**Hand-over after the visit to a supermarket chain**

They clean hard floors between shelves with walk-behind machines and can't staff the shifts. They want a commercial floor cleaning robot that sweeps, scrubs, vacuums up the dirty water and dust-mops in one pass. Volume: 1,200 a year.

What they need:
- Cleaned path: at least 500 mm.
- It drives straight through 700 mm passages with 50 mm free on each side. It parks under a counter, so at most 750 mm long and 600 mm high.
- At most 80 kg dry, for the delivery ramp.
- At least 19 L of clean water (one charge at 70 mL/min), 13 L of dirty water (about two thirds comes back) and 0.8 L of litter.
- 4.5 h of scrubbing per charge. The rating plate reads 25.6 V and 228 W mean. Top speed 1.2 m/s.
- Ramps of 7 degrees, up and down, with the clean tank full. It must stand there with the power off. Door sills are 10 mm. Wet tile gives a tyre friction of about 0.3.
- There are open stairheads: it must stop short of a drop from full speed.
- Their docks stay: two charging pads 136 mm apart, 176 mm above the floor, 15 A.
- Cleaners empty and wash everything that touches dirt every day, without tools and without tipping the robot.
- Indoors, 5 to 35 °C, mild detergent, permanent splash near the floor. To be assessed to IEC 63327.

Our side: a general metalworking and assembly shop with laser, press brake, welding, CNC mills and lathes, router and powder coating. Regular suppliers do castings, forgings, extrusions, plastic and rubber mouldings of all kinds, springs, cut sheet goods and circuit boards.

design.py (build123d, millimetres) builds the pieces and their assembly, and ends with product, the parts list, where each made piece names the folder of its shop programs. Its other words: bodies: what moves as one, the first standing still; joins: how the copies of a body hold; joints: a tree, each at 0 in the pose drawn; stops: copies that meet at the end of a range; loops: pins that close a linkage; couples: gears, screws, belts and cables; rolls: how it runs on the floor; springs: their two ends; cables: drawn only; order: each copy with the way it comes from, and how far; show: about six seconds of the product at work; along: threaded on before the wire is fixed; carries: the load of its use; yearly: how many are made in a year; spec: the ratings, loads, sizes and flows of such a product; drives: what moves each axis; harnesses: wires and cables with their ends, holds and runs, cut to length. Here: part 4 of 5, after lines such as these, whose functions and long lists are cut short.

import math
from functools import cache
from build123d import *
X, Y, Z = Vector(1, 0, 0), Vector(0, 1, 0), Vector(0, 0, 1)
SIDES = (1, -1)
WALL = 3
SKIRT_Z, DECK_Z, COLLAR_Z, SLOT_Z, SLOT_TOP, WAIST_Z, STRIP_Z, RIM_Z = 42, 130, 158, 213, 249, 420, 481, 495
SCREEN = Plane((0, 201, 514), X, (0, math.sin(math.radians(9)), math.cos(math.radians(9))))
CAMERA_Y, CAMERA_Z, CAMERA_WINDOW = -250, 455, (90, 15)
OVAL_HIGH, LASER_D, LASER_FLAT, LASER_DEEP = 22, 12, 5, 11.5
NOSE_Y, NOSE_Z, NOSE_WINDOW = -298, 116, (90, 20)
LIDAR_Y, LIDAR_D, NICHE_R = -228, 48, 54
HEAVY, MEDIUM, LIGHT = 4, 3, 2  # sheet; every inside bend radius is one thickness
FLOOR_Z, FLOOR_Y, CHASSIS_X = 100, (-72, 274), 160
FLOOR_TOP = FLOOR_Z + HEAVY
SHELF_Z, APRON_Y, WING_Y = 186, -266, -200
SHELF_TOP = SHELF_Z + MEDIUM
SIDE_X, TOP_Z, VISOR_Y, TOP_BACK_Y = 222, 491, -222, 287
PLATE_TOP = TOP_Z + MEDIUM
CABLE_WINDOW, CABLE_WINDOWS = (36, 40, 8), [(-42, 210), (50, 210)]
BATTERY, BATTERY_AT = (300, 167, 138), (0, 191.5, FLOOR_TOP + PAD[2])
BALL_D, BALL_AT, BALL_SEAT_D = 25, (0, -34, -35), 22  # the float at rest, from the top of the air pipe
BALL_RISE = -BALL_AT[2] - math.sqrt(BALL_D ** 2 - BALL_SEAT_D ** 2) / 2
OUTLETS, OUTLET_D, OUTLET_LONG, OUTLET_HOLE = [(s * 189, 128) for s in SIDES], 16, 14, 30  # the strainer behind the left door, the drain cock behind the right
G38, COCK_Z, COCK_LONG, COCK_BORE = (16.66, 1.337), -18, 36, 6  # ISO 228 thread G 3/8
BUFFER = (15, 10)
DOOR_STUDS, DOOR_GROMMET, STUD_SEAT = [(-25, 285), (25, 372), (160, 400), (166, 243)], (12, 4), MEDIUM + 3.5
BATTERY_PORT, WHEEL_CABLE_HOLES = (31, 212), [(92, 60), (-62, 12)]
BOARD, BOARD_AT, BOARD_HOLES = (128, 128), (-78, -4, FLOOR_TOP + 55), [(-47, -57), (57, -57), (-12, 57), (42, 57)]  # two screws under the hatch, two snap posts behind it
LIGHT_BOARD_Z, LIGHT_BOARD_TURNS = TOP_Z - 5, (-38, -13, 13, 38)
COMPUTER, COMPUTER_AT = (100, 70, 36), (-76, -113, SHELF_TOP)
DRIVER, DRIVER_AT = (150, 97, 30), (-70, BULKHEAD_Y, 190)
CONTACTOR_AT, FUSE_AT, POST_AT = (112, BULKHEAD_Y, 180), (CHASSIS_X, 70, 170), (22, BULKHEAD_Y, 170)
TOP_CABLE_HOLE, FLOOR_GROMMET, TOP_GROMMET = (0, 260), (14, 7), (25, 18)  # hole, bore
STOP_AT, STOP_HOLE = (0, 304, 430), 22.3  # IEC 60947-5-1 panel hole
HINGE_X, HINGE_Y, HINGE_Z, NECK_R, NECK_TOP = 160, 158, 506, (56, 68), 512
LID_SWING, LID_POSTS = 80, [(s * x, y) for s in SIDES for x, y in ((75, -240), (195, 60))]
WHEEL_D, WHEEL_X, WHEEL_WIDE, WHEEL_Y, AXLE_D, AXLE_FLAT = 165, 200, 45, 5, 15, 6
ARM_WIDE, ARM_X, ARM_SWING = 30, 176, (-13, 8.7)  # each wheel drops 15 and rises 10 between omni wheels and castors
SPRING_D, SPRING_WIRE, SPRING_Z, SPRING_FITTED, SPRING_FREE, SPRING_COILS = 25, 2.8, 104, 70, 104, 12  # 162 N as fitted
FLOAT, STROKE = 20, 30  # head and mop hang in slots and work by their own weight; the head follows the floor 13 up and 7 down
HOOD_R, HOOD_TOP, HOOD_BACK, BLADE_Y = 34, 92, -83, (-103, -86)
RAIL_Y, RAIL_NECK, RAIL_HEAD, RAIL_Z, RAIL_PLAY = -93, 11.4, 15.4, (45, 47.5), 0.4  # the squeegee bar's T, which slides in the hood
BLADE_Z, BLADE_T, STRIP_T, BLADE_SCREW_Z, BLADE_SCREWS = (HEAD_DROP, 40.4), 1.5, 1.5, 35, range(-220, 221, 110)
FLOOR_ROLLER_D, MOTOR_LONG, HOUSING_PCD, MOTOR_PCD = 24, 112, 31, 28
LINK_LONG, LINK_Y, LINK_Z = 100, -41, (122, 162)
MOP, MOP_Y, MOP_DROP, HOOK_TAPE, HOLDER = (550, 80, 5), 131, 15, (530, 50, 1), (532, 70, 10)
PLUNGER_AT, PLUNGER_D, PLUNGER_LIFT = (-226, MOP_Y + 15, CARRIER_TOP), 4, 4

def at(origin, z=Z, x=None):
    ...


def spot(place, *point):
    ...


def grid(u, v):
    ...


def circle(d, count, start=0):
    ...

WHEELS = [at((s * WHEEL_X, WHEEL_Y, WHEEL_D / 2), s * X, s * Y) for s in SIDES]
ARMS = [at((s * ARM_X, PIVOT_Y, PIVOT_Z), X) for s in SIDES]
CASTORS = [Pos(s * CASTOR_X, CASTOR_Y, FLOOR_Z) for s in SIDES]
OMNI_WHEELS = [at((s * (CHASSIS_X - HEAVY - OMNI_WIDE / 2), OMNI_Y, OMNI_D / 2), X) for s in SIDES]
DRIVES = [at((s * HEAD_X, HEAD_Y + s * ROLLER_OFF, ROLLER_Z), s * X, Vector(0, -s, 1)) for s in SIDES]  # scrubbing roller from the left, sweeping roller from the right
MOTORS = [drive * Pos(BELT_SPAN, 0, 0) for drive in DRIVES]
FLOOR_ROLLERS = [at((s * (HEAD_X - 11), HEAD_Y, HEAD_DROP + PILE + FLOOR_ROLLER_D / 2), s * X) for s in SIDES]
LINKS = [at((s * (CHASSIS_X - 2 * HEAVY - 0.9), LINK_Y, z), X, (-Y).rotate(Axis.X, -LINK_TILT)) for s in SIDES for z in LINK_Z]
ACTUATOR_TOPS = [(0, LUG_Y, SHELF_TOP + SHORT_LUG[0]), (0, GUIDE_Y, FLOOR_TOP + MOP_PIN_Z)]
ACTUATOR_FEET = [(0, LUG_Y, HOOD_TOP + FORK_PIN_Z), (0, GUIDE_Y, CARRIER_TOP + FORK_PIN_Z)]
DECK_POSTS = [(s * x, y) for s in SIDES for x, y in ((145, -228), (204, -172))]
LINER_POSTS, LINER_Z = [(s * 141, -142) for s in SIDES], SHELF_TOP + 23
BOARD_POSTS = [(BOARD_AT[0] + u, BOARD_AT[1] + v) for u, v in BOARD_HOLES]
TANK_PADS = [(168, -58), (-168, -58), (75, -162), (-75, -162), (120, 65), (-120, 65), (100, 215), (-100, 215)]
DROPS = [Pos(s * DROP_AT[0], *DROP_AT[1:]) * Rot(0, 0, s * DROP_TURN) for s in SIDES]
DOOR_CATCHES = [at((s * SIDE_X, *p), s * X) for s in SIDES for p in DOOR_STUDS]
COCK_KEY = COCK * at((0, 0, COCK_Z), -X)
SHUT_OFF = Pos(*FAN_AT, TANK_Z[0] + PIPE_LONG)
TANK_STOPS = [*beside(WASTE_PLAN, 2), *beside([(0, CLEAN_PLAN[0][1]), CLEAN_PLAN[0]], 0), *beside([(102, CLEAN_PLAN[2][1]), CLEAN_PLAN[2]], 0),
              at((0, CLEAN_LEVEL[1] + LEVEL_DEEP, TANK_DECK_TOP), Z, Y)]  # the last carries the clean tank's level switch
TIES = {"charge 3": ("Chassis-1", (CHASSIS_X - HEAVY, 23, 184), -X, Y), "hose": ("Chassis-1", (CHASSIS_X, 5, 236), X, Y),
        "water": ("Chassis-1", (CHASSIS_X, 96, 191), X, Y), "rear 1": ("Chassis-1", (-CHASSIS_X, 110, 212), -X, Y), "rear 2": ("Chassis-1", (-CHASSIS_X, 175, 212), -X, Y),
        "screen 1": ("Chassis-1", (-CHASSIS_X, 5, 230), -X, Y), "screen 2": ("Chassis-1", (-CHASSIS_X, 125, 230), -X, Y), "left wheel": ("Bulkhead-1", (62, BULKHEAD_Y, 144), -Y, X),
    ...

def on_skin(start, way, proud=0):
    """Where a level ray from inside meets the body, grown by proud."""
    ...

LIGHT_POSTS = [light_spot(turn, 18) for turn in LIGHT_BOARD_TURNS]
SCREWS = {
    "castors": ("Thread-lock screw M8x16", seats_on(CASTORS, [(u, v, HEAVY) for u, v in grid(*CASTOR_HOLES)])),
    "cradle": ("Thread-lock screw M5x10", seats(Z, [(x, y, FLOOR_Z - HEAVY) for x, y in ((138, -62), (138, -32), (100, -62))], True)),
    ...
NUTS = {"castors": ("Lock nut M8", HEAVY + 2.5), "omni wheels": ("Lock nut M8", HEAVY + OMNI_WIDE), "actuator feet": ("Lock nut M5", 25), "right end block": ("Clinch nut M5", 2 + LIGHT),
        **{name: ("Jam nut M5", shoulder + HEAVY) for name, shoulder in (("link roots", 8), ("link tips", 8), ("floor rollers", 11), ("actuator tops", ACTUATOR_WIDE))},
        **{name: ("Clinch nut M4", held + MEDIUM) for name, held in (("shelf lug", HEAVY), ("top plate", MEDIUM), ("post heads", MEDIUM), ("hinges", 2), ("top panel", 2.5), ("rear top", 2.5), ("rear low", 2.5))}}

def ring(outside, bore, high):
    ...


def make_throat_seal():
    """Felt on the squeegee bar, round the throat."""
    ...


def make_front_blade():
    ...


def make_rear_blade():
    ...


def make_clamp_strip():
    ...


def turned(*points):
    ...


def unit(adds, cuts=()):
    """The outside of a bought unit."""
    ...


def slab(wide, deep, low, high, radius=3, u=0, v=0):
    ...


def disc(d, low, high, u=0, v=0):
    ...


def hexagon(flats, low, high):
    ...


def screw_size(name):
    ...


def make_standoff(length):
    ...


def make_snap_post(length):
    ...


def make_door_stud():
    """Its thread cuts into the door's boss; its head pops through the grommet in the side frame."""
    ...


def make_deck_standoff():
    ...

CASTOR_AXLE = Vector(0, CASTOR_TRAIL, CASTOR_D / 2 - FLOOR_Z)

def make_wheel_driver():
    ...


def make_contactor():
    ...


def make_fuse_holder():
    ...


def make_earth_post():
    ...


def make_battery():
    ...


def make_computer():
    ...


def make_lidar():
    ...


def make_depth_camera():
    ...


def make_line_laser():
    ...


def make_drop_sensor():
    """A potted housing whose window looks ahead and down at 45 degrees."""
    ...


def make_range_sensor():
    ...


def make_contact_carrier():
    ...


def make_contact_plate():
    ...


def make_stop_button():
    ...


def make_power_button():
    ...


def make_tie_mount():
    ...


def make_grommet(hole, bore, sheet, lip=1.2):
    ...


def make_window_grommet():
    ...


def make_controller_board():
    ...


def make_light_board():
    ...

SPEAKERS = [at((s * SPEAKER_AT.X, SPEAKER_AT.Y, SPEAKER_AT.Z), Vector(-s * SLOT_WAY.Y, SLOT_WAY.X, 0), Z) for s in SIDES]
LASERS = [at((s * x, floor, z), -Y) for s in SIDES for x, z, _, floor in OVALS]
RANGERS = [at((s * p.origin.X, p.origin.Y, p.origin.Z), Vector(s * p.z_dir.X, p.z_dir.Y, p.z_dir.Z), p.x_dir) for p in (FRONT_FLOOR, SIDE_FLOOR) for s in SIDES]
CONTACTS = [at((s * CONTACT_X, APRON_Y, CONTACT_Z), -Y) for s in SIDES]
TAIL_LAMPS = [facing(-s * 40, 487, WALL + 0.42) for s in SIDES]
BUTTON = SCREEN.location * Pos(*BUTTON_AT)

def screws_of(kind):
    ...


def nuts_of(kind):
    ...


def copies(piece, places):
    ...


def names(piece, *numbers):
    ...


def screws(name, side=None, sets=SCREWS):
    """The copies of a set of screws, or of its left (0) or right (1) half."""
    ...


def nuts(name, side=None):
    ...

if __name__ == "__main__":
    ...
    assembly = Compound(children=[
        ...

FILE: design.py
        Pos(0, 0, RAIL_Z[1]) * make_throat_seal(),  # Throat seal-1
        at((0, BLADE_Y[0], 0), -Y) * make_front_blade(),  # Front squeegee blade-1
        at((0, BLADE_Y[1] + BLADE_T, 0), -Y) * make_rear_blade(),  # Rear squeegee blade-1
        *copies(make_clamp_strip(), [at((0, y, 0), -Y) for y in (BLADE_Y[0] - BLADE_T, BLADE_Y[1] + BLADE_T + STRIP_T)]),  # Clamp strip
        Pos(BATTERY_AT) * make_battery(),  # Battery-1
        Pos(BOARD_AT) * make_controller_board(),  # Controller board-1
        at((0, 0, LIGHT_BOARD_Z), -Z, -X) * make_light_board(),  # Light board-1
        Pos(COMPUTER_AT) * make_computer(),  # Computer-1
        at(DRIVER_AT, -Y) * make_wheel_driver(),  # Wheel driver-1
        at(CONTACTOR_AT, -Y) * make_contactor(),  # Contactor-1
        at(FUSE_AT, X) * make_fuse_holder(),  # Main fuse-1
        at(POST_AT, -Y) * make_earth_post(),  # Minus post-1
        Pos(0, LIDAR_Y, SHELF_TOP) * make_lidar(),  # Lidar-1
        *copies(make_depth_camera(), [at((0, y, z), -Y) for y, z in ((VISOR_Y, CAMERA_Z), (APRON_Y, NOSE_Z))]),  # Depth camera
        *copies(make_line_laser(), LASERS),  # Line laser
        *copies(unit([hexagon(17, -6.5, -2.5)], [disc(LASER_D, -7, 0)]), LASERS),  # Laser nut
        *copies(make_drop_sensor(), DROPS),  # Drop sensor
        *copies(make_range_sensor(), RANGERS),  # Range sensor
        *copies(make_contact_carrier(), CONTACTS),  # Contact carrier
        *copies(make_contact_plate(), CONTACTS),  # Charging contact
        *copies(turned((12, 0), (14, 0), (14, 2), (8, 3), (8, 5), (0, 5), (0, 1.5)), SPEAKERS),  # Loudspeaker
        *copies(unit([slab(12, 8, 0, 4, 1)]), TAIL_LAMPS),  # Tail lamp
        SCREEN.location * unit([slab(166, 102, 0, 4, 4)]),  # Touch screen-1
        BUTTON * make_power_button(),  # Power button-1
        BUTTON * Pos(0, 0, -WALL - 3) * ring(21, 16, 3),  # Power button nut-1
        at(Vector(STOP_AT) + Y * 2, Y) * make_stop_button(),  # Emergency stop button-1
        at(Vector(STOP_AT) + Y * (2 - WALL), -Y) * ring(29, 22, 5),  # Stop button nut-1
        *copies(make_tie_mount(), [at(p, way, along) for _, p, way, along in TIES.values()]),  # Tie mount
        *copies(make_grommet(*FLOOR_GROMMET, HEAVY), [Pos(*p, FLOOR_Z) for p in WHEEL_CABLE_HOLES]),  # Floor grommet
        Pos(*TOP_CABLE_HOLE, TOP_Z) * make_grommet(*TOP_GROMMET, MEDIUM),  # Top grommet-1
        *copies(make_window_grommet(), [at((s * CHASSIS_X, *p), -s * X) for s in SIDES for p in CABLE_WINDOWS]),  # Window grommet
        *copies(make_grommet(*DOOR_GROMMET, MEDIUM, 0.8), DOOR_CATCHES),  # Door grommet
        *copies(make_door_stud(), DOOR_CATCHES),  # Door stud
        *copies(make_standoff(BOARD_AT[2] - FLOOR_TOP), [Pos(*p, FLOOR_TOP) for p in BOARD_POSTS[:2]]),  # Board stand-off
        *copies(make_snap_post(BOARD_AT[2] - FLOOR_TOP), [Pos(*p, FLOOR_TOP) for p in BOARD_POSTS[2:]]),  # Snap post
        *copies(ring(6, 3.2, TOP_Z - LIGHT_BOARD_Z), [at((*p, TOP_Z), -Z) for p in LIGHT_POSTS]),  # Light spacer
        *copies(make_standoff(LINER_Z - SHELF_TOP), [Pos(*p, SHELF_TOP) for p in LINER_POSTS]),  # Liner stand-off
        *copies(make_deck_standoff(), [Pos(*p, DECK_Z) for p in DECK_POSTS]),  # Deck stand-off
        *copies(ring(12, 4.3, 1), [Pos(*p, z - 1) for z in (SHELF_Z, DECK_Z - WALL) for p in DECK_POSTS]),  # Deck washer
        *screws_of("Thread-lock screw M3x6"),  # Thread-lock screw M3x6
        *screws_of("Thread-lock screw M3x8"),  # Thread-lock screw M3x8
        *screws_of("Thread-lock screw M3x10"),  # Thread-lock screw M3x10
        *screws_of("Thread-lock screw M4x6"),  # Thread-lock screw M4x6
        *screws_of("Thread-lock screw M4x8"),  # Thread-lock screw M4x8
        *screws_of("Thread-lock screw M4x10"),  # Thread-lock screw M4x10
        *screws_of("Thread-lock screw M4x20"),  # Thread-lock screw M4x20
        *screws_of("Thread-lock screw M5x8"),  # Thread-lock screw M5x8
        *screws_of("Thread-lock screw M5x10"),  # Thread-lock screw M5x10
        *screws_of("Thread-lock screw M6x16"),  # Thread-lock screw M6x16
        *screws_of("Thread-lock screw M6x20"),  # Thread-lock screw M6x20
        *screws_of("Thread-lock screw M8x16"),  # Thread-lock screw M8x16
        *screws_of("Thread-lock screw M8x45"),  # Thread-lock screw M8x45
        *screws_of("Thumb screw M4x8"),  # Thumb screw M4x8
        *screws_of("Thumb screw M4x20"),  # Thumb screw M4x20
        *screws_of("Countersunk thread-lock screw M3x8"),  # Countersunk thread-lock screw M3x8
        *screws_of("Countersunk thread-lock screw M4x12"),  # Countersunk thread-lock screw M4x12
        *screws_of("Shoulder screw 6x8"),  # Shoulder screw 6x8
        *screws_of("Shoulder screw 6x10"),  # Shoulder screw 6x10

        *screws_of("Shoulder screw 6x20"),  # Shoulder screw 6x20
        *screws_of("Shoulder screw 6x25"),  # Shoulder screw 6x25
        *screws_of("Tapping screw 4.8x13"),  # Tapping screw 4.8x13
        *screws_of("Tapping screw 4.8x16"),  # Tapping screw 4.8x16
        *nuts_of("Lock nut M5"),  # Lock nut M5
        *nuts_of("Lock nut M8"),  # Lock nut M8
        *nuts_of("Jam nut M5"),  # Jam nut M5
        *nuts_of("Clinch nut M4"),  # Clinch nut M4
        *nuts_of("Clinch nut M5"),  # Clinch nut M5
    ])


# ---------------------------------------------------------------- the product
def made(material, finish, *pieces, **more):
    return {name: {"folder": name.lower().replace(" ", "_"), "material": material, "finish": finish, **more} for name in pieces}


def bought(name, material, finish, grams, *threads, **more):
    return {"bought": name, "material": material, "finish": finish, "grams": grams, **({"threads": list(threads)} if threads else {}), **more}


def thread(d, low, high, u=0, v=0, male=False, pitch=None):
    return {"male": male, "d": d, "pitch": pitch or {3: 0.5, 4: 0.7, 5: 0.8}[d], "from": [u, v, low], "to": [u, v, high]}


def standoff(length):
    return bought(f"hexagon stand-off M3 x {length}, male and female", "brass", "nickel", round(0.21 * length, 1), thread(3, 0, -6, male=True), thread(3, length, length - 8))


def screw_piece(name):
    """All are stainless. Thread lock is a dry polyamide coat all round (DIN 267-28), which doesn't craze ABS."""
    d, length = screw_size(name)
    if name.startswith("Shoulder"):
        return bought(f"shoulder screw 6 x {length:g}, M5, ISO 7379, stainless", "stainless steel", "stainless steel", 4 + 0.2 * length, thread(5, -length, -length - 9.5, male=True))
    if name.startswith("Thumb"):
        return bought(f"knurled thumb screw M4 x {length:g}, head 12, stainless", "stainless steel", "stainless steel", 5 + 0.1 * length, thread(d, 0, -length, male=True))
    return {"bought": {"Thread-lock": "ISO7380", "Countersunk": "ISO10642", "Tapping": "TAPPING"}[name.split()[0]] + " " + name.split()[-1], "finish": "stainless steel"}


SILVER, BLACK, POWDER, GLOW, ANODISED = "#d4d4d8 paint", "#303032 plastic", "#262628 paint", "#55e8f8 plastic", "#28282a anodised"
HUB = "brushless hub motor 6.5 inch, 24 V 150 W, 6 N m rated, 15 N m peak, with Hall sensors, 1024 line encoder and spring-applied brake of 5 N m"
OMNI = "double omni wheel 60 x 30, polyurethane rollers, ball bearings and sleeve for M8, 35 kg"
CASTOR = "swivel castor, top plate 77 x 67, 75 x 25 polyurethane, trail 22, 75 kg"
ACTUATOR = "electric linear actuator 24 V, 300 N, 10 mm/s, stroke 30, with potentiometer and end switches"
GEAR_MOTOR = "brushless planetary gear motor 40 mm, 24 V 60 W, 1500 rpm, 0.38 N m, with driver, direction input and Hall encoder"
FLOAT_VALVE = "float shut-off valve for wet vacuums, hollow ball 25 x 2 in a cage, elbow for 28 bore"
DRAIN_COCK = "quarter-turn drain cock G 3/8, bore 6, with lever, push-in port 10"
PLUNGER = "sprung index plunger M6, pin 4, lift 4, with knob, stainless"
HINGE = "torque hinge with flange, 2 N m"
CONTACT = "sprung charging contact 32 x 10, 20 A, with lead"
LASER = "line laser sensor 5 V with CAN and switched terminator, M12 barrel with flat and bezel"
STOP = "short-body emergency stop button for a 22 mm hole, 40 mm head, 2 NC, with leads"
POWER_BUTTON = "latching panel push button 16 mm, 1 NO, 3 A 36 V, IP65, with socket"
SET_SCREW = lambda bore: {"male": False, "d": 3, "pitch": 0.5, "from": [bore / 2, 0, 20.2], "to": [bore / 2 + 4.5, 0, 20.2]}

pieces = {
    **made("ABS", SILVER, "Lid", "Top panel", "Collar", "Front deck", "Left side panel", "Right side panel", "Left side door", "Right side door"),
    **made("ABS", BLACK, "Front shell", "Rear shell", "Slot liner", "Band", "Belt cover", "Idler block", "Left end block", "Right end block", "Dust box", "Dust box cover", "Dust duct"),
    **made("PC", GLOW, "Light strip", "Left tail lens", "Right tail lens"),
    **made("PC", "#202024 plastic", "Camera window", "Nose window"),
    **made("mild steel S235", POWDER, "Chassis", "Bulkhead", "Battery gate", "Shelf", "Tank deck", "Left side frame", "Right side frame", "Top plate", "Left gooseneck", "Right gooseneck", "Tall lug", "Short lug",
           "Spring seat", "Arm cradle", "Front post", "Axle cap", "Link", "Mop carrier", "Left end plate", "Right end plate", "Dust tray"),
    **made("HDPE", "#d8dce0 plastic", "Clean tank", "Waste tank", "Air pipe", "Inlet pipe", "Stay pipe", "Pipe cap"),
    **made("rubber EPDM", "black rubber", "Tank cap", "Float cap", "Port seal", "Hatch plug", "Rubber pad"),
    **made("rubber NBR", "black rubber", "Front squeegee blade", "Rear squeegee blade", "Divider"),
    **made("foam", "dark grey foam", "Foam ring", "Foam seal", "Baffle"),  # soft closed-cell EPDM
    **made("felt", "#58585a felt", "Mop pad"),  # microfibre
    **made("felt", "#303032 felt", "Dust seal", "Throat seal"),
    **made("acetal (POM)", "black plastic", "Guide bush", "Floor roller"),
    **made("aluminium 6061-T6", ANODISED, "Wheel arm", "Bearing housing", "Hose spigot"),
    **made("aluminium 6063-T6", ANODISED, "Hood", "Squeegee bar", "Mop holder"),
    **made("stainless steel 303", "stainless steel", "Cross shaft", "Guide rod", "Drive shaft", "Idler pin", "Mop stud"),
    **made("stainless steel 304", "stainless steel", "Roller latch", "Squeegee tab", "Clamp strip", "Fork lug", "Tank stop", "Spray bar"),
    **made("spring steel", "black paint", "Wheel spring"),
    **made("FR4", "green", "Controller board", "Light board"),
    "Hub motor stator": bought(HUB, "steel", "steel", 2150),
    "Hub motor rotor": bought(HUB, "aluminium", "black paint", 1150),
    "Hub cover screws": bought(HUB, "steel", "stainless steel", 3),
    "Tyre": bought(HUB, "rubber", "#2c2c2e rubber", 440),
    "Castor plate": bought(CASTOR, "zinc steel", "zinc steel", 153),
    "Castor fork": bought(CASTOR, "zinc steel", "zinc steel", 194),
    "Castor wheel": bought(CASTOR, "rubber", "dark grey", 87),  # polyurethane on a polyamide core
    "Omni wheel": bought(OMNI, "PA6", "dark grey plastic", 55),
    "Omni wheel sleeve": bought(OMNI, "stainless steel", "stainless steel", 15),
    "Actuator housing": bought(ACTUATOR, "aluminium", "black paint", 120),
    "Actuator rod": bought(ACTUATOR, "stainless steel", "chrome", 50),
    "Brush motor": bought(GEAR_MOTOR, "steel", "black paint", 480, *(thread(3, 0, -6, u, v) for u, v in circle(MOTOR_PCD, 4, 45))),
    "Brush motor shaft": bought(GEAR_MOTOR, "steel", "steel", 220),
    "Roller pulley": bought("timing pulley HTD 3M with short hub, 30 teeth, for belt 9, bore 8", "aluminium", "aluminium", 24, SET_SCREW(8)),
    "Motor pulley": bought("timing pulley HTD 3M with short hub, 16 teeth, for belt 9, bore 6", "aluminium", "aluminium", 7, SET_SCREW(6)),
    "Timing belt": bought("timing belt HTD 3M, 9 wide, endless, 186 long, 62 teeth", "rubber", "black rubber", 4, flexible=True),
    "Scrubbing roller": bought("scrubbing roller brush 64 x 465, microfibre pile on a PP core", "PP", "dark grey felt", 520),
    "Sweeping roller": bought("sweeping roller brush 64 x 465, nylon tufts in a PP core", "PP", "black plastic", 420),
    "Bearing outer ring": {"bought": "BEARING 698"},  # stainless, with two lip seals
    "Bearing inner ring": {"bought": "BEARING 698"},
    "E-clip": {"bought": "DIN6799 6"},
    "Set screw": {"bought": "ISO4026 M3x4"},
    "Stop pin": {"bought": "ISO2338 8x30"},
    "Magnet": {"bought": "MAGNET 15x2"},
    "Lid foot": {"bought": "FOOT 10x3"},
    "O-ring": {"bought": "ORING 24x2.5"},
    "Arm bush": bought("flanged polymer bush 15 x 17 x 12", "acetal", "dark grey plastic", 1.2),
    "Link bush": bought("flanged polymer bush 6 x 8 x 8", "acetal", "dark grey plastic", 0.4),
    "Shaft washer": bought("large washer M6, 6.6 x 22 x 2, ISO 7094", "stainless steel", "stainless steel", 5.4),
    "Rubber buffer": bought("rubber buffer 15 x 10, stud and tapped hole M4", "rubber", "black rubber", 5, thread(4, 0, -6, male=True), thread(4, BUFFER[1], BUFFER[1] - 5)),
    "Torque hinge body": bought(HINGE, "zinc", "black paint", 35),
    "Torque hinge shaft": bought(HINGE, "stainless steel", "stainless steel", 14, *(thread(3, 0, -5, s * 5.5) for s in SIDES)),
    "Suction fan": bought("brushless wet and dry suction fan 24 V 150 W, 15 kPa, with driver", "PA6-GF30", "black plastic", 1300),
    "Hose cuff": bought("rubber cuff of a stretch hose, for a 32 mm spigot", "rubber", "dark grey rubber", 7),
    "Hose clamp": bought("worm drive hose clip 25 to 40, 9 wide, DIN 3017", "stainless steel", "stainless steel", 16),
    "Water pump": bought("diaphragm water pump 24 V 5 W, 0.3 L/min, push-in ports 6", "PP", "black plastic", 220),
    "Solenoid valve": bought("water solenoid valve 24 V 3 W, closed at rest, push-in ports 6", "PP", "white plastic", 90),
    "Float shut-off": bought(FLOAT_VALVE, "PP", "white plastic", 14),
    "Float ball": bought(FLOAT_VALVE, "PP", "white plastic", 3),
    "Tank outlet": bought("spin-weld tank outlet G 3/8, for a 16 mm hole", "HDPE", "white plastic", 4, thread(G38[0], -OUTLET_LONG, -3, pitch=G38[1])),
    "Strainer": bought("bowl strainer G 3/8, stainless mesh 0.3, clear screw-off bowl, push-in port 6", "PP", "white plastic", 24, thread(G38[0], 0, 9, male=True, pitch=G38[1])),
    "Drain cock": bought(DRAIN_COCK, "PP", "white plastic", 16, thread(G38[0], 0, 9, male=True, pitch=G38[1])),
    "Drain cock key": bought(DRAIN_COCK, "PP", "blue plastic", 3),
    "Index plunger": bought(PLUNGER, "stainless steel", "stainless steel", 4, thread(6, 0, -HEAVY, male=True, pitch=1)),
    "Plunger pin": bought(PLUNGER, "stainless steel", "black plastic", 4),
    "Hook tape": bought("self-adhesive hook tape 50 wide, 530 long", "PA6", "black plastic", 12),
    "Weld boss": bought("spin-weld boss with blind stainless insert M6, for a 20 mm hole", "HDPE", "white plastic", 8, thread(6, 2, -10, pitch=1)),
    "Tank handle": bought("bridge handle, holes 120 apart for M6, 1000 N", "PA6-GF30", "black plastic", 45),
    "Level switch": bought("self-adhesive capacitive level switch 28 mm, 5 V, senses through a tank's wall, IP67", "ABS", "white plastic", 12),
    "Water inlet": bought("push-in union for tube 6", "acetal", "black plastic", 4),
    "Bar plug": bought("rubber plug for a 4 mm bore", "rubber", "black rubber", 0.2),
    "Dust blower": bought("brushless radial blower 70 mm, 24 V 40 W, 5 kPa, with driver", "PA6-GF30", "black plastic", 110),
    "Dust filter": bought("pleated dust filter 120 x 38 x 12, class E11, in a rubber frame", "rubber", "white", 22),
    "Roller washer": {"bought": "ISO7089 M5", "finish": "stainless steel"},
    "Latch washer": {"bought": "ISO7089 M4", "finish": "stainless steel"},
    "Latch spacer": bought("round spacer 8 x 4.3 x 13.7", "PA6", "black plastic", 0.6),
    "Battery": bought("LiFePO4 battery pack 25.6 V 40 Ah, with BMS protection, thermistor, charge gauge on CAN and a charge port that is dead until docked", "ABS", "#27406e plastic", 10000),
    "Computer": bought("fanless navigation computer 18 to 36 V, 15 W, with IMU, Wi-Fi, 4G, two CAN ports with switched terminators, and audio", "aluminium", ANODISED, 420, *(thread(3, 0, 7, u, v) for u, v in grid(80, 50))),
    "Wheel driver": bought("dual servo driver for hub motors, 24 V, 2 x 15 A, two brake outputs, CAN with terminator", "aluminium", ANODISED, 450),
    "Contactor": bought("DC contactor 50 A, coil 24 V", "PBT-GF30", "black plastic", 130),
    "Main fuse": bought("bolt-down fuse holder with MIDI fuse 30 A 32 V", "PA6", "black plastic", 45),
    "Minus post": bought("insulated terminal post M5, stud M4", "PA6", "red plastic", 20, thread(4, 0, -5, male=True)),
    "Lidar": bought("2D lidar scanner, 25 m, 5 V, USB", "PC", "#18181a plastic", 150, *(thread(3, 0, 7, u, v) for u, v in grid(40, 40))),
    "Depth camera": bought("stereo depth camera 90 x 20 x 25, USB", "aluminium", "black paint", 75, *(thread(3, 0, 7, s * 22.5) for s in SIDES)),
    "Line laser": bought(LASER, "aluminium", "black paint", 8, thread(LASER_D, 0, -LASER_DEEP, male=True, pitch=1)),
    "Laser nut": bought("hexagon sensor nut M12 x 1, 17 across flats", "brass", "nickel", 4.5, thread(LASER_D, -2.5, -6.5, pitch=1)),
    "Drop sensor": bought("time-of-flight drop sensor 5 V with CAN, angled window, IP67, with lead", "PC", "black plastic", 9),
    "Range sensor": bought("snap-in range sensor 22 x 18, 8 x 8 zones over 45 degrees, 5 V with CAN", "ABS", "#1c1c1e plastic", 6),
    "Contact carrier": bought(CONTACT, "PA6", "black plastic", 25, *(thread(3, 0, 6, s * 11, -5) for s in SIDES)),
    "Charging contact": bought(CONTACT, "brass", "chrome", 11),
    "Bumper edge": bought("self-adhesive hollow safety edge 10 x 9.5 with 8.2 k end resistor, 1.5 to switch and 4.5 of overtravel", "TPE", "#dcdce0 plastic", 58),
    "Loudspeaker": bought("waterproof loudspeaker 28 mm, 8 ohm, 2 W, with leads", "steel", "zinc steel", 6),
    "Tail lamp": bought("potted LED module 12 V 0.3 W, cyan", "PC", "white plastic", 1),
    "Touch screen": bought("touch screen 7 inch, USB-C, with adhesive gasket", "glass", "#9a9ca2 paint", 160),
    "Power button": bought(POWER_BUTTON, "stainless steel", "stainless steel", 14, thread(16, 0, -14, male=True, pitch=1)),
    "Power button nut": bought("ring nut M16 x 1", "brass", "nickel", 3, thread(16, 0, 3, pitch=1)),
    "Emergency stop button": bought(STOP, "PA6", "red plastic", 40, thread(22, 0, -14, male=True, pitch=1)),
    "Stop button nut": bought("ring nut M22 x 1", "PA6", "black plastic", 2, thread(22, 0, 5, pitch=1)),
    "Tie mount": bought("self-adhesive cable tie mount 13 x 13", "PA6", "black plastic", 0.3),
    "Floor grommet": bought("cable grommet for a 14 mm hole in 4 mm sheet, bore 7", "rubber", "black rubber", 1.2),
    "Top grommet": bought("cable grommet for a 25 mm hole in 3 mm sheet", "rubber", "black rubber", 1.6),
    "Window grommet": bought("edge grommet for a 36 x 40 window in 4 mm sheet", "rubber", "black rubber", 3),
    "Board stand-off": standoff(BOARD_AT[2] - FLOOR_TOP),
    "Snap post": bought("snap-top board support 55 long, stud M3", "PA6", "white plastic", 1.7, thread(3, 0, -6, male=True)),
    "Door stud": bought("ball stud for trim panels, with tapping thread 4.8 x 12", "stainless steel", "stainless steel", 3, thread(4.8, STUD_SEAT, STUD_SEAT + 12, male=True, pitch=-1.6)),
    "Door grommet": bought("socket grommet for a ball stud, for a 12 mm hole in 3 mm sheet, pulls off at 30 N", "rubber", "black rubber", 0.9),
    "Light spacer": bought("round spacer 6 x 3.2 x 5", "aluminium", "aluminium", 0.3),
    "Liner stand-off": standoff(LINER_Z - SHELF_TOP),
    "Deck stand-off": bought("hexagon stand-off M4 x 55, female at both ends", "steel", "zinc steel", 17, thread(4, 0, 9), thread(4, 55, 46)),
    "Deck washer": bought("large washer M4, 4.3 x 12 x 1, ISO 7093", "stainless steel", "stainless steel", 0.8),
    **{kind: screw_piece(kind) for kind, _ in SCREWS.values()},
    **{kind: {"bought": {"Lock": "ISO7040", "Jam": "ISO4035", "Clinch": "CLINCH"}[kind.split()[0]] + kind[-3:], "finish": "zinc steel" if "Clinch" in kind else "stainless steel"} for kind, _ in NUTS.values()},
}

HANDS = [(0, 1, "left"), (1, -1, "right")]
ROLLERS = ["scrubbing roller", "sweeping roller"]
LINK_NAMES = ["left lower link", "left upper link", "right lower link", "right upper link"]
HEAD_SCREWS = ["head lugs", "head fork", "link tips", "floor rollers", "end plates", "housings", "motors", "belt covers", "latches", "front blade", "rear blade", "squeegee tab", "squeegee lock", "tray",
               "left end block", "right end block", "blower"]

bodies = {
    "frame": ["Chassis-1"],
    "lid": ["Lid-1", "Left gooseneck-1", "Right gooseneck-1", *names("Torque hinge shaft", 1, 2), *screws("lid"), *screws("goosenecks")],
    "mop": ["Mop carrier-1", "Mop holder-1", "Hook tape-1", "Mop pad-1", "Index plunger-1", "Plunger pin-1", *names("Mop stud", *range(1, 7)), *names("Guide rod", 1, 2), *names("Fork lug", 3, 4),
            *screws("mop studs"), *screws("guide rods"), *screws("mop fork"), "Actuator rod-2", *screws("actuator feet", 1), *nuts("actuator feet", 1)],
    "head": [*(f"{n}-1" for n in ("Hood", "Left end plate", "Right end plate", "Left end block", "Right end block", "Dust tray", "Dust box", "Dust box cover", "Front squeegee blade", "Rear squeegee blade",
                                  "Hose spigot", "Hose cuff", "Hose clamp", "Water inlet", "Spray bar", "Bar plug", "Dust filter", "Dust seal", "Dust duct", "Dust blower",
                                  "Divider", "Squeegee bar", "Squeegee tab", "Throat seal")),
             *(f"{n}-{k}" for n in ("Tall lug", "Fork lug", "Baffle", "Bearing housing", "Brush motor", "Timing belt", "Belt cover", "Idler block", "Idler pin", "Roller latch", "Latch spacer", "Roller washer",
                                    "Latch washer", "Clamp strip") for k in (1, 2)),
             *names("Bearing outer ring", 1, 2, 3, 4), *names("Bearing inner ring", 5, 6), *names("Magnet", 1, 2, 3, 4), *(f"Tie mount-{n + 1}" for n, tie in enumerate(TIES.values()) if tie[0] == "Hood-1"),
             *(copy for name in HEAD_SCREWS for copy in screws(name) + (nuts(name) if name in NUTS else []))],
    "float": ["Float ball-1"],
    "drain cock": ["Drain cock key-1"],
    "head actuator": ["Actuator housing-1"],
    "head actuator rod": ["Actuator rod-1", *screws("actuator feet", 0), *nuts("actuator feet", 0)],
    **{name: [f"Link-{k + 1}", *names("Link bush", 2 * k + 1, 2 * k + 2)] for k, name in enumerate(LINK_NAMES)},
}


def hinge(name, on, where, axis=X, moves=None, **more):
    return {"name": name, "type": "hinge", "on": on, "moves": moves or name, "at": list(where), "axis": list(axis), **more}


joints = [
    hinge("lid", "frame", (0, HINGE_Y, HINGE_Z), -X, range=[0, LID_SWING], holds_by=["Torque hinge body-1", "Torque hinge shaft-1"]),
    {"name": "mop lift", "type": "slide", "on": "frame", "moves": "mop", "at": ACTUATOR_FEET[1], "axis": [0, 0, -1], "range": [0, MOP_DROP + FLOAT / 4]},
    {"name": "float", "type": "slide", "on": "frame", "moves": "float", "at": list(spot(SHUT_OFF, *BALL_AT)), "axis": [0, 0, 1], "range": [0, BALL_RISE], "holds_by": "load"},
    hinge("drain cock", "frame", COCK_KEY.position, -X, range=[0, 90], holds_by=["Drain cock-1", "Drain cock key-1"]),
    hinge("head actuator", "frame", ACTUATOR_TOPS[0]),
    {"name": "head lift", "type": "slide", "on": "head actuator", "moves": "head actuator rod", "at": ACTUATOR_FEET[0], "axis": [0, 0, -1], "range": [0, STROKE]},
    *(hinge(name, "frame", place.position) for name, place in zip(LINK_NAMES, LINKS)),
    hinge("head", LINK_NAMES[0], spot(LINKS[0], LINK_LONG, 0, 0)),
]
loops = [{"between": ["head", "head actuator rod"], "at": ACTUATOR_FEET[0], "axis": [1, 0, 0]},
         *({"between": [name, "head"], "at": spot(place, LINK_LONG, 0, 0), "axis": [1, 0, 0]} for name, place in zip(LINK_NAMES[1:], LINKS[1:]))]
drives = [{"joint": name, "by": [f"Actuator housing-{n}", f"Actuator rod-{n}"], "rated": 300, "peak": 400, "speed": 10} for n, name in ((1, "head lift"), (2, "mop lift"))]
couples, springs = [], []
stops = [{"joint": "lid", "at": 0, "between": ["Lid-1", "Lid foot-1"]}, *({"joint": "lid", "at": LID_SWING, "between": [neck, "Top plate-1"]} for neck in ("Left gooseneck-1", "Right gooseneck-1")),
         *({"joint": "float", "at": end, "between": ["Float ball-1", "Float shut-off-1"]} for end in (0, BALL_RISE)),
         *({"joint": "drain cock", "at": end, "between": ["Drain cock key-1", "Drain cock-1"]} for end in (0, 90))]
joins = [["Light strip-1", "Front shell-1", "glue"], ["Camera window-1", "Front shell-1", "glue"], ["Nose window-1", "Depth camera-2", "glue"], ["Bumper edge-1", "Front deck-1", "glue"],
         ["Touch screen-1", "Top panel-1", "glue"], ["Dust box cover-1", "Dust box-1", "weld"], ["Throat seal-1", "Squeegee bar-1", "glue"], ["Divider-1", "Hood-1", "press"],
         ["Hook tape-1", "Mop holder-1", "glue"], ["Mop pad-1", "Hook tape-1", "glue"],  # the pad clings to the hooks and peels off
         ["Hose spigot-1", "Hood-1", "glue"], ["Hose spigot-2", "Tank deck-1", "glue"], ["Foam ring-1", "Chassis-1", "glue"], ["Foam ring-2", "Suction fan-1", "glue"],
         *([outlet, "Clean tank-1", "weld"] for outlet in names("Tank outlet", 1, 2)),
         ["O-ring-1", "Float shut-off-1", "press"], ["O-ring-1", "Air pipe-1", "press"],  # it lies in a groove, squeezed by a fifth, and the cartridge pulls out by hand
         *([fitting, "Waste tank-1", "weld"] for fitting in ("Air pipe-1", "Inlet pipe-1", "Stay pipe-1", "Weld boss-1", "Weld boss-2")), ["Pipe cap-1", "Inlet pipe-1", "weld"], ["Pipe cap-2", "Stay pipe-1", "weld"],
         ["Level switch-1", "Top plate-1", "glue"], ["Level switch-2", f"Tank stop-{len(TANK_STOPS)}", "glue"], *([foot, "Top plate-1", "glue"] for foot in names("Lid foot", 1, 2, 3, 4)),
         *([nut, sheet, "press"] for sheet, some in (("Dust tray-1", nuts("right end block")), ("Shelf-1", nuts("shelf lug")), ("Left side frame-1", nuts("top plate", 0)), ("Right side frame-1", nuts("top plate", 1)),
                                                     ("Battery gate-1", nuts("rear low")), ("Top plate-1", nuts("post heads") + nuts("hinges") + nuts("top panel") + nuts("rear top"))) for nut in some),
         *([seal, "Battery-1", "glue"] for seal in names("Foam seal", 1, 2, 3)), *([seal, "Tank deck-1", "glue"] for seal in names("Port seal", 1, 2)),
         ["Dust seal-1", "Hood-1", "glue"], ["Dust filter-1", "Dust box cover-1", "press"], ["Bar plug-1", "Spray bar-1", "press"], ["Water inlet-1", "Spray bar-1", "press"],  # pushed into the union's collet
         *([f"Door stud-{n}", f"Door grommet-{n}", "snap"] for n in range(1, len(DOOR_CATCHES) + 1)), *(["Controller board-1", post, "snap"] for post in names("Snap post", 1, 2)),
         *([magnet, *on] for magnet in names("Magnet", 1, 2, 3, 4) for on in (("Dust box-1", "glue"), ("Dust tray-1", "magnet"))),
         *([f"Tie mount-{n + 1}", tie[0], "glue"] for n, tie in enumerate(TIES.values())),
         ["Tank cap-1", "Clean tank-1", "press"], ["Tank cap-2", "Waste tank-1", "press"], ["Float cap-1", "Waste tank-1", "press"], ["Hatch plug-1", "Tank deck-1", "press"],  # rubber plugs that pull out by hand
         *([f"Rubber pad-{n + 1}", under, "glue"] for n, under in enumerate(["Tank deck-1"] * len(TANK_PADS) + ["Chassis-1"] * 3 + ["Bulkhead-1", "Left side frame-1", "Right side frame-1"])),
         *([load, f"Rubber pad-{n + 1}", "rests"] for n, load in enumerate(["Waste tank-1"] * 4 + ["Clean tank-1"] * 4 + ["Battery-1"] * 3)),
         *([f"Range sensor-{n + 1}", cover, "snap"] for n, cover in enumerate(["Collar-1", "Collar-1", "Left side door-1", "Right side door-1"]))]

for k, s, hand in HANDS:
    n, roller, arm, wheel, motor = k + 1, ROLLERS[k], f"{hand} wheel arm", f"{hand} wheel", f"{hand} brush motor"
    bodies |= {arm: [f"Wheel arm-{n}", f"Axle cap-{n}", f"Stop pin-{n}", f"Hub motor stator-{n}", *names("Arm bush", 2 * n - 1, 2 * n), *screws("axle caps", k)],
               wheel: [f"Hub motor rotor-{n}", f"Hub cover screws-{n}", f"Tyre-{n}"],
               f"{hand} castor swivel": [f"Castor fork-{n}"], f"{hand} castor wheel": [f"Castor wheel-{n}"], f"{hand} omni wheel": [f"Omni wheel-{n}"], f"{hand} floor roller": [f"Floor roller-{n}"],
               roller: [f"{roller.capitalize()}-1", f"Drive shaft-{n}", f"Roller pulley-{n}", f"E-clip-{n}", f"Set screw-{n}", *names("Bearing inner ring", 2 * n - 1, 2 * n), f"Bearing outer ring-{n + 4}"],
               motor: [f"Brush motor shaft-{n}", f"Motor pulley-{n}", f"Set screw-{n + 2}"]}
    joints += [hinge(arm, "frame", ARMS[k].position, range=list(ARM_SWING)), hinge(wheel, arm, spot(WHEELS[k], 0, 0, WHEEL_WIDE / 2)), hinge(f"{hand} omni wheel", "frame", OMNI_WHEELS[k].position),
               hinge(f"{hand} castor swivel", "frame", spot(CASTORS[k], 0, 0, -9), Z), hinge(f"{hand} castor wheel", f"{hand} castor swivel", spot(CASTORS[k], *CASTOR_AXLE)),
               hinge(f"{hand} floor roller", "head", spot(FLOOR_ROLLERS[k], 0, 0, 5)), hinge(roller, "head", DRIVES[k].position), hinge(motor, "head", MOTORS[k].position)]
    couples += [{"follows": motor, "drive": roller, "between": [f"Motor pulley-{n}", f"Roller pulley-{n}"], "belt": f"Timing belt-{n}"}]
    drives += [{"joint": wheel, "by": [f"Hub motor stator-{n}", f"Hub motor rotor-{n}"], "rated": 6, "peak": 15, "speed": round(math.degrees(1200 / (WHEEL_D / 2))), "brake": True},
               {"joint": roller, "by": [f"Brush motor-{n}", f"Brush motor shaft-{n}"], "rated": 0.68, "peak": 1.1, "speed": 4800}]
    springs += [{"copy": f"Wheel spring-{n}", "from": [arm, [s * ARM_X, WHEEL_Y, SPRING_Z]], "to": ["frame", [s * ARM_X, WHEEL_Y, SPRING_Z + SPRING_FITTED]]}]
    stops += [{"joint": arm, "at": end, "between": [f"Stop pin-{n}", "Arm cradle-1"]} for end in ARM_SWING]
    joins += [[f"Stop pin-{n}", f"Wheel arm-{n}", "press"], [f"Idler pin-{n}", f"Idler block-{n}", "press"], [f"Bearing outer ring-{n + 4}", f"{roller.capitalize()}-1", "press"], [f"Loudspeaker-{n}", "Slot liner-1", "glue"],
              [f"Hose cuff-{n}", f"Hose spigot-{n}", "press"], [f"Hose clamp-{n}", f"Hose cuff-{n}", "clamp"], [f"Baffle-{n}", "Hood-1", "glue"],  # the baffle by its squeeze and a bead of sealant
              [f"{hand.capitalize()} tail lens-1", "Rear shell-1", "glue"], [f"Tail lamp-{n}", f"{hand.capitalize()} tail lens-1", "glue"]]
    for m in (2 * n - 1, 2 * n):
        joins += [[f"Arm bush-{m}", f"Wheel arm-{n}", "press"], [f"Bearing outer ring-{m}", f"Bearing housing-{n}", "press"], [f"Bearing inner ring-{m}", f"Drive shaft-{n}", "press"],
                  [f"Link bush-{2 * m - 1}", f"Link-{m}", "press"], [f"Link bush-{2 * m}", f"Link-{m}", "press"]]


# ---------------------------------------------------------------- order of assembly
def put(what, *moves):
    """One step; the moves lead from the piece's place outward."""
    step = {"put": [what] if isinstance(what, str) else what}
    if len(moves) == 1:
        return step | {"from": list(moves[0].normalized()), "travel": round(moves[0].length)}
    return step | ({"path": [list(m) for m in moves]} if moves else {})


def along_screws(pick, name, side, travel, *further):
    """A step for each direction that the screws of a set have."""
    ways = {}
    for copy, (_, way) in zip(pick(name), SCREWS[name][1]):
        if copy in pick(name, side):
            ways.setdefault(tuple(round(c) for c in way), []).append(copy)
    return [put(some, Vector(way) * travel, *further) for way, some in ways.items()]


def drive_in(name, side=None, *further):
    kind = SCREWS[name][0]
    return along_screws(screws, name, side, -screw_size(kind)[1] - (12 if kind.startswith("Shoulder") else 8), *further)


def nuts_on(name, side=None, *further):
    return along_screws(nuts, name, side, 11, *further)


def mounts(host, way, *further):
    return put([f"Tie mount-{n + 1}" for n, tie in enumerate(TIES.values()) if (tie[0], tie[2]) == (host, way)], way * 40, *further)


def group(name, steps, *moves):
    return [{"group": name, "steps": steps}, put("@" + name, *moves)]


def wheel_steps(k, s, hand):
    n, out = k + 1, s * X
    arm = [put(f"Wheel arm-{n}"), put(f"Arm bush-{2 * n - 1}", X * -20), put(f"Arm bush-{2 * n}", X * 20), put(f"Stop pin-{n}", out * -35)]
    seat = [put(f"Spring seat-{n}"), put(f"Rubber buffer-{n + 3}", Z * -15)]
    return [put([f"Omni wheel-{n}", f"Omni wheel sleeve-{n}"], Z * -60), *drive_in("omni wheels", k), *nuts_on("omni wheels", k),
            *group(f"{hand} arm", arm, out * 60), put(f"Shaft washer-{n}", out * 20), *drive_in("cross shaft", k), put(f"Wheel spring-{n}", Z * 10, out * 60),
            *group(f"{hand} spring seat", seat, Z * 20, out * 60), *drive_in("spring seats", k),
            put([f"{p}-{n}" for p in ("Hub motor stator", "Hub motor rotor", "Hub cover screws", "Tyre")], out * 60), put(f"Axle cap-{n}", Z * -20), *drive_in("axle caps", k)]


def head_end_steps(k, s, hand):
    n, out, plate = k + 1, s * X, f"{hand.capitalize()} end plate-1"
    up = Plane(DRIVES[k]).x_dir
    cartridge = [put(f"Bearing housing-{n}"), *(put([f"Bearing outer ring-{m}", f"Bearing inner ring-{m}"], out * 20) for m in (2 * n - 1, 2 * n)), put(f"Drive shaft-{n}", out * -45), put(f"E-clip-{n}", up * -25)]
    belt = [put(f"Roller pulley-{n}"), put(f"Timing belt-{n}", up * -8, out * 30), put(f"Motor pulley-{n}", up * -22, out * 30)]  # both pulleys go on their shafts with the belt round them
    end = [put(plate), put([f"Brush motor-{n}", f"Brush motor shaft-{n}"], out * -35), *drive_in("motors", k), *group(f"{hand} bearing", cartridge, out * -35), *drive_in("housings", k),
           *group(f"{hand} belt", belt, out * 30), put(f"Set screw-{n}", up * 12), put(f"Set screw-{n + 2}", up * 12)]
    return [*group(f"{hand} head end", end, out * 130), *drive_in("end plates", k), put(f"Belt cover-{n}", out * 30), *drive_in("belt covers", k)]


def roller_steps(k, s, hand):
    """The roller whose idler is on this side goes in through the end plate of the standing robot, as it does after each washing."""
    n, out = k + 1, s * X
    roller = [put(f"{ROLLERS[1 - k].capitalize()}-1"), put([f"Bearing outer ring-{6 - k}", f"Bearing inner ring-{6 - k}"], out * 20)]
    return [*group(ROLLERS[1 - k], roller, out * 530), *group(f"{hand} idler", [put(f"Idler block-{n}"), put(f"Idler pin-{n}", out * -25)], out * 60),
            put(f"Latch spacer-{n}", out * 40), put(f"Roller latch-{n}", out * 30), put(f"Latch washer-{n}", out * 30), *drive_in("latches", k)]


def link_steps(k):
    out = SIDES[k // 2] * X
    return group(LINK_NAMES[k], [put(f"Link-{k + 1}"), put(names("Link bush", 2 * k + 1, 2 * k + 2), out * -15)], out * -3, Z * 160)


def side_steps(k, s, hand):
    out, hand_ = s * X, hand.capitalize()
    steps = [put(f"{hand_} side frame-1"), *nuts_on("top plate", k), put(names("Door grommet", *range(4 * k + 1, 4 * k + 5)), out * 20), put(f"Rubber pad-{13 + k}", out * -30),
             put(f"{hand_} side panel-1", out * 50), *drive_in("side panels", k)]
    return [*group(f"{hand} side", steps, Y * 160, out * 100), *drive_in("side frames", k)]


def door_steps(k, s, hand):
    out = s * X
    return group(f"{hand} door", [put(f"{hand.capitalize()} side door-1"), put(names("Door stud", *range(4 * k + 1, 4 * k + 5)), out * -25), put(f"Range sensor-{k + 3}", Plane(RANGERS[k + 2]).z_dir * 40)], out * 70)


head_steps = [put("Hood-1"), mounts("Hood-1", Z), put("Baffle-1", X * 170), put("Baffle-2", X * -310), put("Hose spigot-1", Z * 20), put("Hose cuff-1", Z * 30), put("Hose clamp-1", Z * 30),
              *group("spray bar", [put("Spray bar-1"), put("Bar plug-1", X * -15), put("Water inlet-1", Z * 20)], X * 500), put("Dust seal-1", Z * -20), put("Dust duct-1", Z * 20), put("Dust blower-1", Z * 20), *drive_in("blower"),
              put("Divider-1", X * 490), put([*names("Tall lug", 1, 2), *names("Fork lug", 1, 2)], Z * 20), *drive_in("head lugs"), *drive_in("head fork"),
              *(step for hand in HANDS for step in head_end_steps(*hand)), put("Left end block-1", X * 30), *drive_in("left end block"), *group("tray", [put("Dust tray-1"), *nuts_on("right end block", None, Z * 30)], Z * -50),
              *(step for k, s, _ in HANDS for step in drive_in("tray", k, s * X * -30, Y * -60)),
              put("Right end block-1", Y * -20), *drive_in("right end block"), put(names("Roller washer", 1, 2), Z * -40),
              put(names("Floor roller", 1, 2), Z * -40), *drive_in("floor rollers", None, Z * -40), *nuts_on("floor rollers", None, Z * -40)]
squeegee_steps = [put("Squeegee bar-1"), put("Throat seal-1", Z * 20), put("Front squeegee blade-1", Y * -20), put("Clamp strip-1", Y * -20), *drive_in("front blade"),
                  put("Rear squeegee blade-1", Y * 20), put("Clamp strip-2", Y * 20), *drive_in("rear blade"), put("Squeegee tab-1", X * 20), *drive_in("squeegee tab")]
mop_steps = [put("Mop carrier-1"), put(names("Mop stud", *range(1, 7)), Z * -20), *drive_in("mop studs"), put(["Index plunger-1", "Plunger pin-1"], Z * 20),
             put(names("Fork lug", 3, 4), Z * 20), *drive_in("mop fork"), put(names("Guide rod", 1, 2), Z * 20), *drive_in("guide rods")]
shelf_steps = [put("Shelf-1"), *nuts_on("shelf lug"), mounts("Shelf-1", -Z), put(["Short lug-1", "Lidar-1", *names("Liner stand-off", 1, 2)], Z * 20), *drive_in("shelf lug"), *drive_in("lidar"),
               put(["Actuator housing-1", "Actuator rod-1"], Z * 160), *drive_in("actuator tops", 0), *nuts_on("actuator tops", 0), put("Computer-1", Z * 70), *drive_in("computer"),
               *(put([f"Contact carrier-{n}", f"Charging contact-{n}"], Y * -20) for n in (1, 2)), *drive_in("contacts"),
               put("Band-1", Y * -200), *drive_in("band"), put("Collar-1", Z * -110), *drive_in("collar"), put(names("Range sensor", 1, 2), Y * -50),
               put("Depth camera-2", Y * -50), *drive_in("nose camera"), put("Nose window-1", Y * -20), put(names("Deck washer", 1, 2, 3, 4), Z * -70), put(names("Deck stand-off", 1, 2, 3, 4), Z * -70), *drive_in("deck posts"),
               put("Front deck-1", Y * -340), put(names("Deck washer", 5, 6, 7, 8), Z * -50), *drive_in("front deck"), put(names("Drop sensor", 1, 2), Z * -50), *drive_in("drop sensors"), put("Bumper edge-1", Y * -220)]
top_steps = [put("Top plate-1"), *nuts_on("post heads"), *nuts_on("hinges"), *nuts_on("top panel"), *nuts_on("rear top"), put(["Top grommet-1", *names("Lid foot", 1, 2, 3, 4)], Z * 20),
             put("Depth camera-1", Y * -20), *drive_in("top camera"), put("Level switch-1", Y * 20), put(names("Light spacer", 1, 2, 3, 4), Z * -10), put("Light board-1", Z * -3, Y * -100), *drive_in("light board"),
             *(put([f"Torque hinge body-{n}", f"Torque hinge shaft-{n}"], Z * 20) for n in (1, 2)), *drive_in("hinges")]
order = [
    put("Chassis-1"), put(names("Floor grommet", 1, 2), Z * -20), *(put([f"Castor plate-{n}", f"Castor fork-{n}", f"Castor wheel-{n}"], Z * -30) for n in (1, 2)), *drive_in("castors"),
    *nuts_on("castors", None, Y * 130), put(names("Window grommet", 1, 2), X * 40), put(names("Window grommet", 3, 4), X * -40),
    put("Arm cradle-1", Z * -30), *drive_in("cradle"), put("Cross shaft-1", X * 400), *(step for hand in HANDS for step in wheel_steps(*hand)), *(mounts("Chassis-1", s * X) for s in SIDES),
    put([*names("Guide bush", 1, 2), "Tall lug-3"], Z * 160), *drive_in("guides"), *drive_in("floor lug"), *group("mop", mop_steps, Z * -150),
    put(["Actuator housing-2", "Actuator rod-2"], Z * 220), *drive_in("actuator tops", 1), *nuts_on("actuator tops", 1), *drive_in("actuator feet", 1), *nuts_on("actuator feet", 1),
    *group("head", head_steps, Y * -150), *(step for k in range(4) for step in link_steps(k)), *drive_in("link roots"), *drive_in("link tips"), *nuts_on("link roots"), *nuts_on("link tips"),
    *group("bulkhead", [put("Bulkhead-1"), mounts("Bulkhead-1", -Y), put(["Wheel driver-1", "Contactor-1", "Minus post-1"], Y * -40), *drive_in("driver"), *drive_in("contactor"),
                        put("Rubber pad-12", Y * 20)], Z * 140), *drive_in("bulkhead"),
    put(["Water pump-1", "Solenoid valve-1", "Main fuse-1"], X * 60), *drive_in("pump"), *drive_in("valve"), *drive_in("fuse"),
    *group("shelf", shelf_steps, Z * 230), *drive_in("shelf"), *drive_in("actuator feet", 0, Y * 85, Z * 200), *nuts_on("actuator feet", 0, Y * 85, Z * 200),
    put([*names("Rubber buffer", 1, 2, 3), "Foam ring-1", *names("Board stand-off", 1, 2), *names("Snap post", 1, 2), *names("Rubber pad", 9, 10, 11)], Z * 160), put("Suction fan-1", Z * 160), *drive_in("fan"),
    put(["Controller board-1", "Foam ring-2"], Z * 110), *drive_in("controller"), put("Battery-1", Y * 200), put(names("Foam seal", 1, 2), Z * 20), put("Foam seal-3", Y * 20),
    *group("gate", [put("Battery gate-1"), *nuts_on("rear low", None, Z * 40)], Y * 50), *drive_in("gate"),
    *group("slot", [put("Slot liner-1"), put(names("Loudspeaker", 1, 2), Y * 20)], Z * 60), *drive_in("liner"),
    *group("tank deck", [put("Tank deck-1"), mounts("Tank deck-1", -Z), put("Hose spigot-2", Z * -30), put("Hose cuff-2", Z * -30), put("Hose clamp-2", Z * -30),
                         put([*names("Rubber pad", *range(1, 9)), *names("Port seal", 1, 2), *names("Tank stop", *range(1, len(TANK_STOPS) + 1))], Z * 40), *drive_in("tank stops"),
                         put("Level switch-2", Y * -20)], Z * 60), *drive_in("tank deck"), put("Hatch plug-1", Z * 50),
    *group("clean tank", [put("Clean tank-1"), put(names("Tank outlet", 1, 2), Z * -40)], Z * 60), put("Strainer-1", Z * -15, X * 60), put(["Drain cock-1", "Drain cock key-1"], Z * -15, X * -60),
    *(step for hand in HANDS for step in side_steps(*hand)),
    put(names("Front post", 1, 2), Z * 40), *drive_in("post feet"), *group("top plate", top_steps, Z * 80), *drive_in("top plate"), *drive_in("post heads"),
    *group("front shell", [put("Front shell-1"), put("Light strip-1", Z * 30), put("Camera window-1", Y * -30), put(names("Line laser", 1, 2, 3, 4), Y * -80), put(names("Laser nut", 1, 2, 3, 4), Y * 20)],
           Y * -360), *drive_in("shell foot", None, Y * 70, Z * 260), *drive_in("shell brow"),
    *group("rear shell", [put("Rear shell-1"), put(["Left tail lens-1", "Right tail lens-1"], Z * 30), put(names("Tail lamp", 1, 2), Y * -20), put("Emergency stop button-1", Y * 50), put("Stop button nut-1", Y * -50)],
           Z * 15, Y * 260), *drive_in("rear low"), *drive_in("rear top"),
    *group("waste tank", [put("Waste tank-1"), put(["Air pipe-1", "Inlet pipe-1", "Stay pipe-1"], Z * -260), put([*names("Pipe cap", 1, 2), *names("Weld boss", 1, 2)], Z * 40), put("Tank handle-1", Z * 40), *drive_in("handle"),
                          *group("float", [put(["Float shut-off-1", "Float ball-1"]), put("O-ring-1", Z * -60)], Z * 90)], Z * 260), put([*names("Tank cap", 1, 2), "Float cap-1"], Z * 30),
    *group("lid", [put("Lid-1"), put(["Left gooseneck-1", "Right gooseneck-1"], Z * -40), *drive_in("lid")], Z * 90), *drive_in("goosenecks"),
    *group("top panel", [put("Top panel-1"), put("Power button-1", SCREEN.z_dir * 30), put("Power button nut-1", SCREEN.z_dir * -30), put("Touch screen-1", Z * 40)], Z * 60), *drive_in("top panel"),
    *(step for hand in HANDS for step in door_steps(*hand) + roller_steps(*hand)),
    *group("squeegee", squeegee_steps, X * 540), *drive_in("squeegee lock"),
    {"group": "mop holder", "steps": [put("Mop holder-1"), put("Hook tape-1", Z * -20), put("Mop pad-1", Z * -20)]}, put("@mop holder", X * -560) | {"aside": {"Plunger pin-1": [0, 0, PLUNGER_LIFT]}},
    *group("dust box", [put("Dust box-1"), put(names("Magnet", 1, 2, 3, 4), Z * -10), put("Dust box cover-1", Z * 20), put("Dust filter-1", Z * -6, Y * 60)], Y * -90),
]


# ---------------------------------------------------------------- wiring
def end(copy, by, point, out, **more):
    return {"on": copy, "by": by, "at": list(point), "out": list(out), **more}


def socket(ref, **more):
    return {"board": "Controller board-1", "ref": ref, **more}


def lug_on(copy, place, stud, out, layer=0, face=-Y):
    return end(copy, "ring M5", spot(at(place, face), *stud) + face * layer, out, row=list(face))


def ties(radius, *which):
    return {name: {"tie": f"Tie mount-{list(TIES).index(name) + 1}", "at": list(Vector(TIES[name][1]) + TIES[name][2] * (4.2 + radius)), "along": list(TIES[name][3])} for name in which}


def hold(point, along, **how):
    return {"at": list(point), "along": list(along), **how}


def wires(a, b, cores, first=1):
    """Pin to pin, from the pin first of a and from pin 1 of b."""
    return [[net, f"{a}.{first + k}", f"{b}.{k + 1}", size, amps] for k, (net, size, amps) in enumerate(cores)]


def harness(name, after, ends, holds, runs, wire_list=(), cable=None, cover=None):
    content = {"cables": [cable | dict(zip(("from", "to"), ends))]} if cable else {"wires": list(wire_list)}
    return {"name": name, "after": after, "ends": ends, "holds": holds, "runs": [{"via": run, "cover": cover} if cover else run for run in runs], **content}


def bus(trunk, **stubs):
    """The sensors' supply and CAN pair: one line from splice to splice to the last sensor, which terminates it, and a short stub to each other sensor."""
    cores = [("+5V", "AWG28 red", 0.3), ("GND", "AWG28 black", 0.3), ("SENSE_H", "AWG28 yellow", 0.05), ("SENSE_L", "AWG28 green", 0.05)]
    return [wire for a, b in [*zip(trunk, trunk[1:]), *((joint, stub) for joint, some in stubs.items() for stub in some)] for wire in wires(a, b, cores)]


def splice(point, along):
    return {"by": "splice", "at": list(point), "along": list(along)}


def level_cores(net):
    return [*two("+5V", "GND", 0.01, "AWG28"), (net, "AWG28 white", 0.01)]


def motor_cores(supply, signal, size, amps):
    return [(supply, f"{size} silicone red", amps), ("GND", f"{size} silicone black", amps), (f"{signal}_PWM", "AWG22 silicone blue", 0.01), (f"{signal}_FG", "AWG22 silicone yellow", 0.01)]

def brush_cores(hand, direction):
    """The motors face opposite ways. Seen on its shaft, one turns anticlockwise with the fifth core high, and clockwise with it at ground."""
    return [*motor_cores(f"V{hand}", hand, "AWG20", 2.5), (direction, "AWG22 silicone white", 0.01)]


def actuator_cores(name):
    return [(f"{name}1", "AWG24 red", 1), (f"{name}2", "AWG24 blue", 1), ("+3V3", "AWG26 orange", 0.01), (f"{name}_POS", "AWG26 white", 0.01), ("GND", "AWG26 black", 0.01)]


def hub_cores(hand):
    phases = [(f"{hand}_{p}", f"AWG18 silicone {colour}", 6.3) for p, colour in zip("UVW", ("yellow", "green", "blue"))]
    brake = [(f"{hand}_BRAKE{pole}", f"AWG26 flex {colour}", 0.4) for pole, colour in (("+", "orange"), ("-", "brown"))]
    return phases + brake + [(f"{hand}_{n}", f"AWG28 flex {colour}", 0.05) for n, colour in zip(("5V", "0V", "HA", "HB", "HC", "A", "B"), ("red", "black", "yellow", "green", "blue", "white", "grey"))]


def two(plus, minus, amps, size="AWG26"):
    return [(plus, f"{size} red", amps), (minus, f"{size} black", amps)]


def sensor(kind, n):
    places, deep = {"Line laser": (LASERS, LASER_DEEP), "Range sensor": (RANGERS, 11)}[kind]
    return end(f"{kind}-{n}", "JST GH 4", spot(places[n - 1], 0, 0, -deep), -Plane(places[n - 1]).z_dir, keyed="by the length of its branch")


def taped(copy, point, along):
    return hold(point, along, by="tape", on=copy)


def on_shell(y, z, radius):
    here, above = (on_skin((0, y, z + rise), -X, -WALL - radius - 0.6) for rise in (0, 20))
    return taped("Front shell-1", here, (above - here).normalized())


def usb(y, z):
    return end("Computer-1", "USB-C", (COMPUTER_AT[0] - COMPUTER[0] / 2, y, z), -X, row=[0, 1, 0], keyed="any port serves")


PLUS, MINUS = "AWG12 silicone red", "AWG12 silicone black"
USB, HOSE = {"kind": "USB cable", "d": 3.5, "amps": 0.7}, {"kind": "PU hose 6x4", "d": 6}
TRUNK, TRUNK_AMPS = "6 mm2 silicone ", 28  # driver 12.5, controller 14 and logic 1.5, all at once
DRIVE_BUS = [("GND", "AWG26 black", 0.05), ("CANH", "AWG26 yellow", 0.05), ("CANL", "AWG26 green", 0.05)]
TAIL_CORES = [("VL", "AWG26 red", 0.15), ("COIL_IN", "AWG26 orange", 0.15), ("STOP", "AWG26 white", 0.01), ("GND", "AWG26 black", 0.01), *two("+12V", "LIGHT", 0.06, "AWG28")]
TAIL_PLUG = {"by": "JST SM 6", "at": [-45, 205, PLATE_TOP + 5], "row": [1, 0, 0]}  # under the top panel
BY_COLOUR = {"keyed": "by the colour of the housing"}
PORT_Y, COMPUTER_FRONT = BATTERY_AT[1] - BATTERY[1] / 2, COMPUTER_AT[1] - COMPUTER[1] / 2
